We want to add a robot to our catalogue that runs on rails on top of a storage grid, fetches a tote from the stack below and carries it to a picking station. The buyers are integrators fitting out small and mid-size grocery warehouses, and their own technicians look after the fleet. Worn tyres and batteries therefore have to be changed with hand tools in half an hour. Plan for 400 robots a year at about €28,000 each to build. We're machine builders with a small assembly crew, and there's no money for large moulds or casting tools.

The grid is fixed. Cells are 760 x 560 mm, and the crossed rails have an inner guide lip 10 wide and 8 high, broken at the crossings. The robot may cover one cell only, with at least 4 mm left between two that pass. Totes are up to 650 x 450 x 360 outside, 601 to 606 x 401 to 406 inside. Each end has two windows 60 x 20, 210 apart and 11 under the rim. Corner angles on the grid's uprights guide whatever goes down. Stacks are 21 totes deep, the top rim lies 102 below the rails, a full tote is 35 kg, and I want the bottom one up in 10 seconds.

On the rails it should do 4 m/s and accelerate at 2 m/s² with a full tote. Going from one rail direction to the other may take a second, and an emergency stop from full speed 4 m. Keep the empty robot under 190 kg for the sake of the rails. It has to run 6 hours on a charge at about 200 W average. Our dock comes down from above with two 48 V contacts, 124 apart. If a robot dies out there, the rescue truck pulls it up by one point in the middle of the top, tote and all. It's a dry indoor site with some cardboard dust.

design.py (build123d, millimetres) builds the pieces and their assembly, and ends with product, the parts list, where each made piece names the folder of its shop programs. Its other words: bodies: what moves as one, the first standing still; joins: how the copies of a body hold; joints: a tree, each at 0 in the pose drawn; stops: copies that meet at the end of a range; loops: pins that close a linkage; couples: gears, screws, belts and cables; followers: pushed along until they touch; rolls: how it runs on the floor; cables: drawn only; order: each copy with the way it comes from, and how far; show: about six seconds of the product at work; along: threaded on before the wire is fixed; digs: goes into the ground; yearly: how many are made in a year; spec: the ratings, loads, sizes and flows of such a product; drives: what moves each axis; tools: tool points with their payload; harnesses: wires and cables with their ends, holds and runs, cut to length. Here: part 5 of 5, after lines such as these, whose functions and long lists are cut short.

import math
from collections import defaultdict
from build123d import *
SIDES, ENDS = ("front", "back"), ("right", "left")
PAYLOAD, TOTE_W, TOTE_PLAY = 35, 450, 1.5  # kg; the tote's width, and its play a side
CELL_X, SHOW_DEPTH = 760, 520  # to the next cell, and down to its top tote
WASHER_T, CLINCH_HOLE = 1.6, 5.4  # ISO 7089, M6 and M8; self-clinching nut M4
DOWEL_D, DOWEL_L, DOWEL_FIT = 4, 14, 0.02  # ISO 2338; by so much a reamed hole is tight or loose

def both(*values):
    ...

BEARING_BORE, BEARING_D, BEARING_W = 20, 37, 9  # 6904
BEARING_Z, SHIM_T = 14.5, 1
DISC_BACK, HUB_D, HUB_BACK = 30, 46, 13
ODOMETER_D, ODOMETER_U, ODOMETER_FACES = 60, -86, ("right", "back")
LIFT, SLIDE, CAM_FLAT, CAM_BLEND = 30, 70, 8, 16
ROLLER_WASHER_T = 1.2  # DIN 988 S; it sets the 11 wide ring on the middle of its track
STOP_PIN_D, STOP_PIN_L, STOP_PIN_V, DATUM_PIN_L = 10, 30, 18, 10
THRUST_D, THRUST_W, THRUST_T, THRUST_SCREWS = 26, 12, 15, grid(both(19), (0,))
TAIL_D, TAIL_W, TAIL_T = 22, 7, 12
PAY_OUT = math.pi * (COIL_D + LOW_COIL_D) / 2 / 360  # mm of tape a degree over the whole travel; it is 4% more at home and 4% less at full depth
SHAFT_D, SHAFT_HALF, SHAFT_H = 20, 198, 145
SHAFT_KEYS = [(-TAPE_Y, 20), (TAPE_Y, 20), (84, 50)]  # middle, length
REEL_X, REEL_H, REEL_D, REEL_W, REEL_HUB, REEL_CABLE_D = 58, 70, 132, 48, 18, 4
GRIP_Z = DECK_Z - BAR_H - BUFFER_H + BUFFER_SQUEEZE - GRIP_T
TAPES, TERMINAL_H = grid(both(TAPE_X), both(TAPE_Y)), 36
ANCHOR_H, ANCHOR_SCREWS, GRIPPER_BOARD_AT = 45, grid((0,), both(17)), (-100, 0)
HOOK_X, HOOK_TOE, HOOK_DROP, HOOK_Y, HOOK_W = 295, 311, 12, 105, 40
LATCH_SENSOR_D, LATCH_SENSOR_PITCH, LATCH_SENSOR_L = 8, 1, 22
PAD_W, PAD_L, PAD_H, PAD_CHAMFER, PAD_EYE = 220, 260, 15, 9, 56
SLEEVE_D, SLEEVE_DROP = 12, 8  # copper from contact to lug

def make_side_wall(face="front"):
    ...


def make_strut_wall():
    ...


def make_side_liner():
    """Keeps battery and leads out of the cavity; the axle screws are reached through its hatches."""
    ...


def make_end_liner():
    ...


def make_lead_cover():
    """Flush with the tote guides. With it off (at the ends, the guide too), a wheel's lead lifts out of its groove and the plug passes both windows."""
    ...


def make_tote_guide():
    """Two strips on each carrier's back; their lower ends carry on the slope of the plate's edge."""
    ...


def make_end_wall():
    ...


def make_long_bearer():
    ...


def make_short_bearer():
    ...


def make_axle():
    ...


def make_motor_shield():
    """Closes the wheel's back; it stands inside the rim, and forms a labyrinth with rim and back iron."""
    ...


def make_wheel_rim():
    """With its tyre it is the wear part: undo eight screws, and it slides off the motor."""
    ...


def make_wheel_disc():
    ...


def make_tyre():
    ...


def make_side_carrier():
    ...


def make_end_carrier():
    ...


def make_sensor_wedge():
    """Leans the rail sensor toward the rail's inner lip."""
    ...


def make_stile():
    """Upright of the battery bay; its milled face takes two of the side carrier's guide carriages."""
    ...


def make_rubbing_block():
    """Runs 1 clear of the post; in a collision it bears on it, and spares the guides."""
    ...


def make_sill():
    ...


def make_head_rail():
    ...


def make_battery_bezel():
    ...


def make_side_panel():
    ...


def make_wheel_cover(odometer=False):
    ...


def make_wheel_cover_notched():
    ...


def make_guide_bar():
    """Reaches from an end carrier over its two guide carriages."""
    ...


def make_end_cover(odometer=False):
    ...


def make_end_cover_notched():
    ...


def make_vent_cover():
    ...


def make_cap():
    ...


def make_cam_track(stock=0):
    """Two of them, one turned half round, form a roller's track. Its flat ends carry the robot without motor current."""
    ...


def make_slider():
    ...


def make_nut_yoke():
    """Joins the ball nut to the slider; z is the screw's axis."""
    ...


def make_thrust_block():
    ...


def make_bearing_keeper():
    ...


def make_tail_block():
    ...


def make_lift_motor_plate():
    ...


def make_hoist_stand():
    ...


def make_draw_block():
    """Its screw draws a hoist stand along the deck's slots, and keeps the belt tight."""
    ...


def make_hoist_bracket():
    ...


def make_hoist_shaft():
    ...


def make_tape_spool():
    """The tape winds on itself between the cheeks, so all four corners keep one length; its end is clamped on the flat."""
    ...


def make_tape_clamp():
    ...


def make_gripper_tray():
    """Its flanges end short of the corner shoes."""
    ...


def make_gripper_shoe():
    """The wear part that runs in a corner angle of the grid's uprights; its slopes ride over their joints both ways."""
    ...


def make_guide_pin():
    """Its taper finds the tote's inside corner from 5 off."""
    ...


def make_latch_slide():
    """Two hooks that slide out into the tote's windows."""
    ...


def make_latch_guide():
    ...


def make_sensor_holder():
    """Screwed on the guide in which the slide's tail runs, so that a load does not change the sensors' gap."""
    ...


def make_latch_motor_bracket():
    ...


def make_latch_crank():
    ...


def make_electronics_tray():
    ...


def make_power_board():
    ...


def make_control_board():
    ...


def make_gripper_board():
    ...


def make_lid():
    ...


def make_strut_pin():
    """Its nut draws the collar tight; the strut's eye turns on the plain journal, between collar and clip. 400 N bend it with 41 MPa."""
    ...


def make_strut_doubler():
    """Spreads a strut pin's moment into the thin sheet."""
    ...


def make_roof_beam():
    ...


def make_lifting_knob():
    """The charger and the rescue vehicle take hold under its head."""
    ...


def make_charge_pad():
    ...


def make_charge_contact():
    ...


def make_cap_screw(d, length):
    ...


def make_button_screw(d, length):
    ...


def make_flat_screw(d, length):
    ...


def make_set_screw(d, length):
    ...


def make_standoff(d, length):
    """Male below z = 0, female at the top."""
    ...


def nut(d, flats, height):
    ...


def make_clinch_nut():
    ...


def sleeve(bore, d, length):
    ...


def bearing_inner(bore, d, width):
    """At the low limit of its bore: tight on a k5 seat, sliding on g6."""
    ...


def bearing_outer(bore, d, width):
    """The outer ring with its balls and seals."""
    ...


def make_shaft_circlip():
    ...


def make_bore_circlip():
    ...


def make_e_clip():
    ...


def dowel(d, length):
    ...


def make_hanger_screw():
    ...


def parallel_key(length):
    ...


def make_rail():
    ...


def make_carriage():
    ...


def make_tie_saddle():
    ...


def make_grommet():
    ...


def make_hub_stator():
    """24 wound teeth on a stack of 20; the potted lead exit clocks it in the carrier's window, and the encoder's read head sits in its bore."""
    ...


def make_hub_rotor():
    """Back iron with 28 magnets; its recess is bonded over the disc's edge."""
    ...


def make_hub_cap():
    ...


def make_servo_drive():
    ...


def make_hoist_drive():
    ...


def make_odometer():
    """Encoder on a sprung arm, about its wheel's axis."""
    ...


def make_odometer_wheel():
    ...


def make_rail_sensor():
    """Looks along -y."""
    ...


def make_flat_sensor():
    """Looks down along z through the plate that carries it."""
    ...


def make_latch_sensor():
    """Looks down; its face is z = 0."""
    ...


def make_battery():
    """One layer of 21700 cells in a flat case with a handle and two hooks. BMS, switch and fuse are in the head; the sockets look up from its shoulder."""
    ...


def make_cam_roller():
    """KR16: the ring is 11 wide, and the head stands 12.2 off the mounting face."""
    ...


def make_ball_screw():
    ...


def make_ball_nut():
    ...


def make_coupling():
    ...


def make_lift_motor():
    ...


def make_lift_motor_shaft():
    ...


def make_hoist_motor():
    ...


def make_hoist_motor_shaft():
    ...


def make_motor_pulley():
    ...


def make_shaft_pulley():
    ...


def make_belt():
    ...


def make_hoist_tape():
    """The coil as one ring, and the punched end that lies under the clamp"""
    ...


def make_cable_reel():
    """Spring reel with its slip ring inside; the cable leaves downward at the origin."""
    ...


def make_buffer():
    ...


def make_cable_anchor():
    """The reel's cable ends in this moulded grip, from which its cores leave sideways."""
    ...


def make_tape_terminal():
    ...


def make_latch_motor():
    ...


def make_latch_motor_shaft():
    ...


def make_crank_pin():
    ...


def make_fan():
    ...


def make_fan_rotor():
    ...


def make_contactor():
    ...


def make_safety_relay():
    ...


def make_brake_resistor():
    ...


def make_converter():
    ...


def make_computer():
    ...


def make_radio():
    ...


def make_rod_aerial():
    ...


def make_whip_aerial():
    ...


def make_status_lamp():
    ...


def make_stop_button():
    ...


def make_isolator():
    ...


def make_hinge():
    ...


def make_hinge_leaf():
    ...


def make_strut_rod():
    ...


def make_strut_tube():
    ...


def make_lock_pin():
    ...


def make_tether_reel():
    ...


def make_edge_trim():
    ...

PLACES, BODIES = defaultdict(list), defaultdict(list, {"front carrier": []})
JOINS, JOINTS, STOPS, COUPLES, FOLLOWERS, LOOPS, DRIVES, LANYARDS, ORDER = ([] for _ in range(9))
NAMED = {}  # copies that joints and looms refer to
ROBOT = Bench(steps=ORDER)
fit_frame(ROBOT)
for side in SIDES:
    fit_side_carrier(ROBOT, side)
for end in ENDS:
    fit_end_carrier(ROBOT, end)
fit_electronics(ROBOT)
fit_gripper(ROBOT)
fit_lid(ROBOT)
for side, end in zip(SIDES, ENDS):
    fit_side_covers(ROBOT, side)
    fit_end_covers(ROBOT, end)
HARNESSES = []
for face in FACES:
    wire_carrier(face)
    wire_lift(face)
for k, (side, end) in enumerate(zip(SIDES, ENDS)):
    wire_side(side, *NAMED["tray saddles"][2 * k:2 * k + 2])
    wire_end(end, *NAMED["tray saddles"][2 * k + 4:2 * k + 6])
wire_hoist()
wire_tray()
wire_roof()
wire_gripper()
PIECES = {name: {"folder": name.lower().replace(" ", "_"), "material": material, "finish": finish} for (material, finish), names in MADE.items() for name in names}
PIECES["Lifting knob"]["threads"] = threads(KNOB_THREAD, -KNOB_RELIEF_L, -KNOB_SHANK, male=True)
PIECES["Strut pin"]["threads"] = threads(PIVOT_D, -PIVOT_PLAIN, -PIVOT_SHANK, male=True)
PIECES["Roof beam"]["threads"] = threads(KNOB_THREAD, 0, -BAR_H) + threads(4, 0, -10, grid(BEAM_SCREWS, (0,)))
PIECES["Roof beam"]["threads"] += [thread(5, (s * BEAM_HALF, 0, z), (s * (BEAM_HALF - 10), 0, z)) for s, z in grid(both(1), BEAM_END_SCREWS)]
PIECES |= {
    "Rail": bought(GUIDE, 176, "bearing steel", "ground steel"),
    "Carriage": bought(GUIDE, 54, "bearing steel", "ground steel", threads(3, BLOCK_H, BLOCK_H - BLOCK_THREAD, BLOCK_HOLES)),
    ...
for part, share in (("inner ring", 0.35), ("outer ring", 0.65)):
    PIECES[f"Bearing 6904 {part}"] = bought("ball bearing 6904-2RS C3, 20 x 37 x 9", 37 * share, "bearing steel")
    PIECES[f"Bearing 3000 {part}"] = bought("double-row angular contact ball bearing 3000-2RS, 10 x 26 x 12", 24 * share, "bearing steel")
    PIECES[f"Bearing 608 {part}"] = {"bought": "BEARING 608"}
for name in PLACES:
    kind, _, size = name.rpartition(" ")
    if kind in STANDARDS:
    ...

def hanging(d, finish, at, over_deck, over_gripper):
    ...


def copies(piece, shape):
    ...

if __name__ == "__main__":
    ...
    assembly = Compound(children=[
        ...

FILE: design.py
        *copies("Long bearer", make_long_bearer()),  # Long bearer
        *copies("Short bearer", make_short_bearer()),  # Short bearer
        *copies("Side carrier", make_side_carrier()),  # Side carrier
        *copies("End carrier", make_end_carrier()),  # End carrier
        *copies("Stile", make_stile()),  # Stile
        *copies("Sill", make_sill()),  # Sill
        *copies("Head rail", make_head_rail()),  # Head rail
        *copies("Guide bar", make_guide_bar()),  # Guide bar
        *copies("Wheel rim", make_wheel_rim()),  # Wheel rim
        *copies("Slider", make_slider()),  # Slider
        *copies("Nut yoke", make_nut_yoke()),  # Nut yoke
        *copies("Thrust block", make_thrust_block()),  # Thrust block
        *copies("Tail block", make_tail_block()),  # Tail block
        *copies("Lift motor plate", make_lift_motor_plate()),  # Lift motor plate
        *copies("Hoist stand", make_hoist_stand()),  # Hoist stand
        *copies("Hoist bracket", make_hoist_bracket()),  # Hoist bracket
        *copies("Draw block", make_draw_block()),  # Draw block
        *copies("Tape spool", make_tape_spool()),  # Tape spool
        *copies("Roof beam", make_roof_beam()),  # Roof beam
        *copies("Sensor wedge", make_sensor_wedge()),  # Sensor wedge
        *copies("Sensor holder", make_sensor_holder()),  # Sensor holder
        *copies("Side wall", make_side_wall()),  # Side wall
        *copies("Strut wall", make_strut_wall()),  # Strut wall
        *copies("Motor shield", make_motor_shield()),  # Motor shield
        *copies("Side liner", make_side_liner()),  # Side liner
        *copies("End liner", make_end_liner()),  # End liner
        *copies("Battery bezel", make_battery_bezel()),  # Battery bezel
        *copies("Gripper tray", make_gripper_tray()),  # Gripper tray
        *copies("Electronics tray", make_electronics_tray()),  # Electronics tray
        *copies("Lid", make_lid()),  # Lid
        *copies("End wall", make_end_wall()),  # End wall
        *copies("Side panel", make_side_panel()),  # Side panel
        *copies("Wheel disc", make_wheel_disc()),  # Wheel disc
        *copies("Wheel cover", make_wheel_cover()),  # Wheel cover
        *copies("Wheel cover notched", make_wheel_cover_notched()),  # Wheel cover notched
        *copies("End cover", make_end_cover()),  # End cover
        *copies("End cover notched", make_end_cover_notched()),  # End cover notched
        *copies("Vent cover", make_vent_cover()),  # Vent cover
        *copies("Cap", make_cap()),  # Cap
        *copies("Tyre", make_tyre()),  # Tyre
        *copies("Axle", make_axle()),  # Axle
        *copies("Hoist shaft", make_hoist_shaft()),  # Hoist shaft
        *copies("Cam track", make_cam_track()),  # Cam track
        *copies("Guide pin", make_guide_pin()),  # Guide pin
        *copies("Latch crank", make_latch_crank()),  # Latch crank
        *copies("Lifting knob", make_lifting_knob()),  # Lifting knob
        *copies("Strut pin", make_strut_pin()),  # Strut pin
        *copies("Latch slide", make_latch_slide()),  # Latch slide
        *copies("Latch motor bracket", make_latch_motor_bracket()),  # Latch motor bracket
        *copies("Bearing keeper", make_bearing_keeper()),  # Bearing keeper
        *copies("Tape clamp", make_tape_clamp()),  # Tape clamp
        *copies("Strut doubler", make_strut_doubler()),  # Strut doubler
        *copies("Latch guide", make_latch_guide()),  # Latch guide
        *copies("Gripper shoe", make_gripper_shoe()),  # Gripper shoe
        *copies("Charge pad", make_charge_pad()),  # Charge pad
        *copies("Rubbing block", make_rubbing_block()),  # Rubbing block
        *copies("Tote guide", make_tote_guide()),  # Tote guide
        *copies("Lead cover", make_lead_cover()),  # Lead cover
        *copies("Charge contact", make_charge_contact()),  # Charge contact
        *copies("Power board", make_power_board()),  # Power board
        *copies("Control board", make_control_board()),  # Control board
        *copies("Gripper board", make_gripper_board()),  # Gripper board
        *copies("Rail", make_rail()),  # Rail
        *copies("Carriage", make_carriage()),  # Carriage
        *copies("Hub motor stator", make_hub_stator()),  # Hub motor stator
        *copies("Hub motor rotor", make_hub_rotor()),  # Hub motor rotor
        *copies("Wheel encoder ring", sleeve(HUB_D, 54, 8)),  # Wheel encoder ring
        *copies("Hub cap", make_hub_cap()),  # Hub cap
        *copies("Housing shim", sleeve(32, BEARING_D - 0.2, SHIM_T)),  # Housing shim
        *copies("Bearing shim", sleeve(BEARING_BORE + 0.1, 28, SHIM_T)),  # Bearing shim
        *copies("Shaft circlip", make_shaft_circlip()),  # Shaft circlip
        *copies("Bore circlip", make_bore_circlip()),  # Bore circlip
        *copies("Servo drive", make_servo_drive()),  # Servo drive
        *copies("Hoist drive", make_hoist_drive()),  # Hoist drive
        *copies("Safety relay", make_safety_relay()),  # Safety relay
        *copies("Brake resistor", make_brake_resistor()),  # Brake resistor
        *copies("Odometer", make_odometer()),  # Odometer
        *copies("Odometer wheel", make_odometer_wheel()),  # Odometer wheel
        *copies("Odometer tyre", sleeve(ODOMETER_D - 5, ODOMETER_D, 10)),  # Odometer tyre
        *copies("Rail sensor", make_rail_sensor()),  # Rail sensor
        *copies("Battery", make_battery()),  # Battery
        *copies("Hanger screw", make_hanger_screw()),  # Hanger screw
        *copies("Cam roller", make_cam_roller()),  # Cam roller
        *copies("Roller washer", sleeve(6.1, 12, ROLLER_WASHER_T)),  # Roller washer

        *copies("Ball screw", make_ball_screw()),  # Ball screw
        *copies("Ball nut", make_ball_nut()),  # Ball nut
        *copies("Bearing lock nut", nut(10, 14, 8)),  # Bearing lock nut
        *copies("Coupling", make_coupling()),  # Coupling
        *copies("Lift motor", make_lift_motor()),  # Lift motor
        *copies("Lift motor shaft", make_lift_motor_shaft()),  # Lift motor shaft
        *copies("Hoist motor", make_hoist_motor()),  # Hoist motor
        *copies("Hoist motor shaft", make_hoist_motor_shaft()),  # Hoist motor shaft
        *copies("Motor pulley", make_motor_pulley()),  # Motor pulley
        *copies("Shaft pulley", make_shaft_pulley()),  # Shaft pulley
        *copies("Hoist belt", make_belt()),  # Hoist belt
        *copies("Pulley key", parallel_key(SHAFT_KEYS[2][1])),  # Pulley key
        *copies("Drum key", parallel_key(SHAFT_KEYS[1][1])),  # Drum key
        *copies("Shaft end washer", sleeve(6.6, 28, 3)),  # Shaft end washer
        *copies("Cable reel", make_cable_reel()),  # Cable reel
        *copies("Docking buffer", make_buffer()),  # Docking buffer
        *copies("Flat sensor", make_flat_sensor()),  # Flat sensor
        *copies("Cable anchor", make_cable_anchor()),  # Cable anchor
        *copies("Hoist tape", make_hoist_tape()),  # Hoist tape
        *copies("Tape terminal", make_tape_terminal()),  # Tape terminal
        *copies("Latch sensor", make_latch_sensor()),  # Latch sensor
        *copies("Sensor nut", nut(LATCH_SENSOR_D, 13, 4)),  # Sensor nut
        *copies("Latch motor", make_latch_motor()),  # Latch motor
        *copies("Latch motor shaft", make_latch_motor_shaft()),  # Latch motor shaft
        *copies("Fan", make_fan()),  # Fan
        *copies("Fan rotor", make_fan_rotor()),  # Fan rotor
        *copies("Contactor", make_contactor()),  # Contactor
        *copies("Converter", make_converter()),  # Converter
        *copies("Computer", make_computer()),  # Computer
        *copies("Radio", make_radio()),  # Radio
        *copies("Rod aerial", make_rod_aerial()),  # Rod aerial
        *copies("Whip aerial", make_whip_aerial()),  # Whip aerial
        *copies("Status lamp", make_status_lamp()),  # Status lamp
        *copies("Stop button", make_stop_button()),  # Stop button
        *copies("Isolator", make_isolator()),  # Isolator
        *copies("Panel nut M10", nut(10, 14, 3)),  # Panel nut M10
        *copies("Panel nut M22", nut(22, 27, 6)),  # Panel nut M22
        *copies("Panel nut M40", nut(40, 48, 7)),  # Panel nut M40
        *copies("Contact sleeve", sleeve(5.3, SLEEVE_D, PAD_H + SLEEVE_DROP)),  # Contact sleeve
        *copies("Hinge", make_hinge()),  # Hinge
        *copies("Hinge leaf", make_hinge_leaf()),  # Hinge leaf
        *copies("Gas strut rod", make_strut_rod()),  # Gas strut rod
        *copies("Gas strut tube", make_strut_tube()),  # Gas strut tube
        *copies("E-clip", make_e_clip()),  # E-clip
        *copies("Lock pin", make_lock_pin()),  # Lock pin
        *copies("Tether reel", make_tether_reel()),  # Tether reel
        *copies("Lanyard tab", sleeve(4.3, 12, 1)),  # Lanyard tab
        *copies("Edge trim", make_edge_trim()),  # Edge trim
        *copies("Tie saddle", make_tie_saddle()),  # Tie saddle
        *copies("Grommet", make_grommet()),  # Grommet
        *copies("Crank pin", make_crank_pin()),  # Crank pin
        *copies("Dowel", dowel(DOWEL_D, DOWEL_L)),  # Dowel
        *copies("Datum pin", dowel(DOWEL_D, DATUM_PIN_L)),  # Datum pin
        *copies("Stop pin", dowel(STOP_PIN_D, STOP_PIN_L)),  # Stop pin
        *copies("Washer M6", sleeve(6.4, 12, WASHER_T)),  # Washer M6
        *copies("Washer M8", sleeve(8.4, 16, WASHER_T)),  # Washer M8
        *copies("Clinch nut M4", make_clinch_nut()),  # Clinch nut M4
        *copies("Lock nut M4", nut(4, 7, 5)),  # Lock nut M4
        *copies("Lock nut M5", nut(5, 8, 6.2)),  # Lock nut M5
        *copies("Nut M6", nut(6, 10, 5.2)),  # Nut M6
        *copies("Lock nut M6", nut(6, 10, 7)),  # Lock nut M6
        *copies("Lock nut M8", nut(8, 13, 9.2)),  # Lock nut M8
        *copies("Bearing 6904 inner ring", bearing_inner(BEARING_BORE, BEARING_D, BEARING_W)),  # Bearing 6904 inner ring
        *copies("Bearing 3000 inner ring", bearing_inner(10, THRUST_D, THRUST_W)),  # Bearing 3000 inner ring
        *copies("Bearing 608 inner ring", bearing_inner(8, TAIL_D, TAIL_W)),  # Bearing 608 inner ring
        *copies("Bearing 6904 outer ring", bearing_outer(BEARING_BORE, BEARING_D, BEARING_W)),  # Bearing 6904 outer ring
        *copies("Bearing 3000 outer ring", bearing_outer(10, THRUST_D, THRUST_W)),  # Bearing 3000 outer ring
        *copies("Bearing 608 outer ring", bearing_outer(8, TAIL_D, TAIL_W)),  # Bearing 608 outer ring
        *copies("Button screw M3x6", make_button_screw(3, 6)),  # Button screw M3x6
        *copies("Button screw M4x8", make_button_screw(4, 8)),  # Button screw M4x8
        *copies("Button screw M4x10", make_button_screw(4, 10)),  # Button screw M4x10
        *copies("Button screw M4x12", make_button_screw(4, 12)),  # Button screw M4x12
        *copies("Button screw M4x16", make_button_screw(4, 16)),  # Button screw M4x16
        *copies("Button screw M4x25", make_button_screw(4, 25)),  # Button screw M4x25
        *copies("Button screw M4x30", make_button_screw(4, 30)),  # Button screw M4x30
        *copies("Button screw M5x12", make_button_screw(5, 12)),  # Button screw M5x12
        *copies("Button screw M6x12", make_button_screw(6, 12)),  # Button screw M6x12
        *copies("Cap screw M3x10", make_cap_screw(3, 10)),  # Cap screw M3x10
        *copies("Cap screw M3x12", make_cap_screw(3, 12)),  # Cap screw M3x12
        *copies("Cap screw M3x18", make_cap_screw(3, 18)),  # Cap screw M3x18
        *copies("Cap screw M3x20", make_cap_screw(3, 20)),  # Cap screw M3x20
        *copies("Cap screw M4x10", make_cap_screw(4, 10)),  # Cap screw M4x10
        *copies("Cap screw M4x12", make_cap_screw(4, 12)),  # Cap screw M4x12
        *copies("Cap screw M4x20", make_cap_screw(4, 20)),  # Cap screw M4x20
        *copies("Cap screw M5x16", make_cap_screw(5, 16)),  # Cap screw M5x16
        *copies("Cap screw M5x25", make_cap_screw(5, 25)),  # Cap screw M5x25
        *copies("Cap screw M5x30", make_cap_screw(5, 30)),  # Cap screw M5x30
        *copies("Cap screw M5x35", make_cap_screw(5, 35)),  # Cap screw M5x35
        *copies("Cap screw M6x16", make_cap_screw(6, 16)),  # Cap screw M6x16
        *copies("Cap screw M6x20", make_cap_screw(6, 20)),  # Cap screw M6x20
        *copies("Cap screw M6x40", make_cap_screw(6, 40)),  # Cap screw M6x40
        *copies("Flat screw M3x8", make_flat_screw(3, 8)),  # Flat screw M3x8
        *copies("Flat screw M3x10", make_flat_screw(3, 10)),  # Flat screw M3x10
        *copies("Flat screw M4x10", make_flat_screw(4, 10)),  # Flat screw M4x10
        *copies("Flat screw M4x12", make_flat_screw(4, 12)),  # Flat screw M4x12
        *copies("Flat screw M4x16", make_flat_screw(4, 16)),  # Flat screw M4x16
        *copies("Flat screw M5x16", make_flat_screw(5, 16)),  # Flat screw M5x16
        *copies("Flat screw M5x20", make_flat_screw(5, 20)),  # Flat screw M5x20
        *copies("Flat screw M5x35", make_flat_screw(5, 35)),  # Flat screw M5x35
        *copies("Flat screw M6x20", make_flat_screw(6, 20)),  # Flat screw M6x20
        *copies("Set screw M4x8", make_set_screw(4, 8)),  # Set screw M4x8
        *copies("Set screw M5x8", make_set_screw(5, 8)),  # Set screw M5x8
        *copies("Standoff M3x10", make_standoff(3, 10)),  # Standoff M3x10
        *copies("Standoff M4x17", make_standoff(4, 17)),  # Standoff M4x17
        *copies("Standoff M4x20", make_standoff(4, 20)),  # Standoff M4x20
        *copies("Standoff M4x34", make_standoff(4, 34)),  # Standoff M4x34
        *copies("Standoff M4x35", make_standoff(4, 35)),  # Standoff M4x35
        *copies("Standoff M4x47", make_standoff(4, 47)),  # Standoff M4x47
        *copies("Standoff M4x100", make_standoff(4, 100)),  # Standoff M4x100
    ])

product = {
    "name": "Grid warehouse picking robot",
    "yearly": 400,
    "pieces": PIECES,
    "bodies": BODIES,
    "joins": JOINS,
    "joints": sorted(JOINTS, key=lambda joint: joint["moves"] != "frame"),
    "stops": STOPS,
    "loops": LOOPS,
    "couples": COUPLES,
    "followers": FOLLOWERS,
    "drives": DRIVES,
    "tools": [{"on": "Gripper tray-1", "at": [0, 0, GRIP_Z], "payload_kg": PAYLOAD}],
    "rolls": {"along": [1, 0, 0], "wheels": [[name, NAMED[name + " tyre"]] for name in (f"{side} wheel {k}" for side in SIDES for k in (1, 2))]},
    "digs": [name for body in ("gripper", "right latch", "left latch", "right crank", "left crank") for name in BODIES[body]],
    "cables": [hanging(REEL_CABLE_D, "black rubber", (0, 0), REEL_H, ANCHOR_H)] + [hanging(2, "stainless steel", tape, SHAFT_H, TERMINAL_H) for tape in TAPES] + LANYARDS,
    "harnesses": HARNESSES,
    "order": ORDER,
    "show": [
        {"move": {"front slider": SLIDE, "back slider": SLIDE}, "seconds": 0.7, "steady": True},
        {"move": {"roll": CELL_X}, "seconds": 1.2},
        {"move": {"right slider": SLIDE, "left slider": SLIDE}, "seconds": 0.7, "steady": True},
        {"move": {"right slider": 0, "left slider": 0}, "seconds": 0.7, "steady": True},
        {"move": {f"{end} wheel {k}": turn for end, turn in zip(ENDS, both(360)) for k in (1, 2)}, "seconds": 0.6},
        {"move": {"front slider": 0, "back slider": 0}, "seconds": 0.7, "steady": True},
        {"move": {"winch": round(SHOW_DEPTH / PAY_OUT), "right crank": 180, "left crank": 180}, "seconds": 1},
        {"move": {"right crank": 0, "left crank": 0}, "seconds": 0.4},
        {"move": {"winch": 0}, "seconds": 1},
    ],
    "spec": {"size": [755, 555, None], "grams": 150000, "volts": 48, "watts": 200, "run_hours": 6,
             "loads": [{"on": f"Latch slide-{k}", "newtons": round(9.81 * PAYLOAD / 2), "way": [0, 0, -1], "at": [s * (HOOK_TOE - 7), HOOK_Y, GRIP_Z - HOOK_DROP]} for k, s in ((1, 1), (2, -1))]},
}
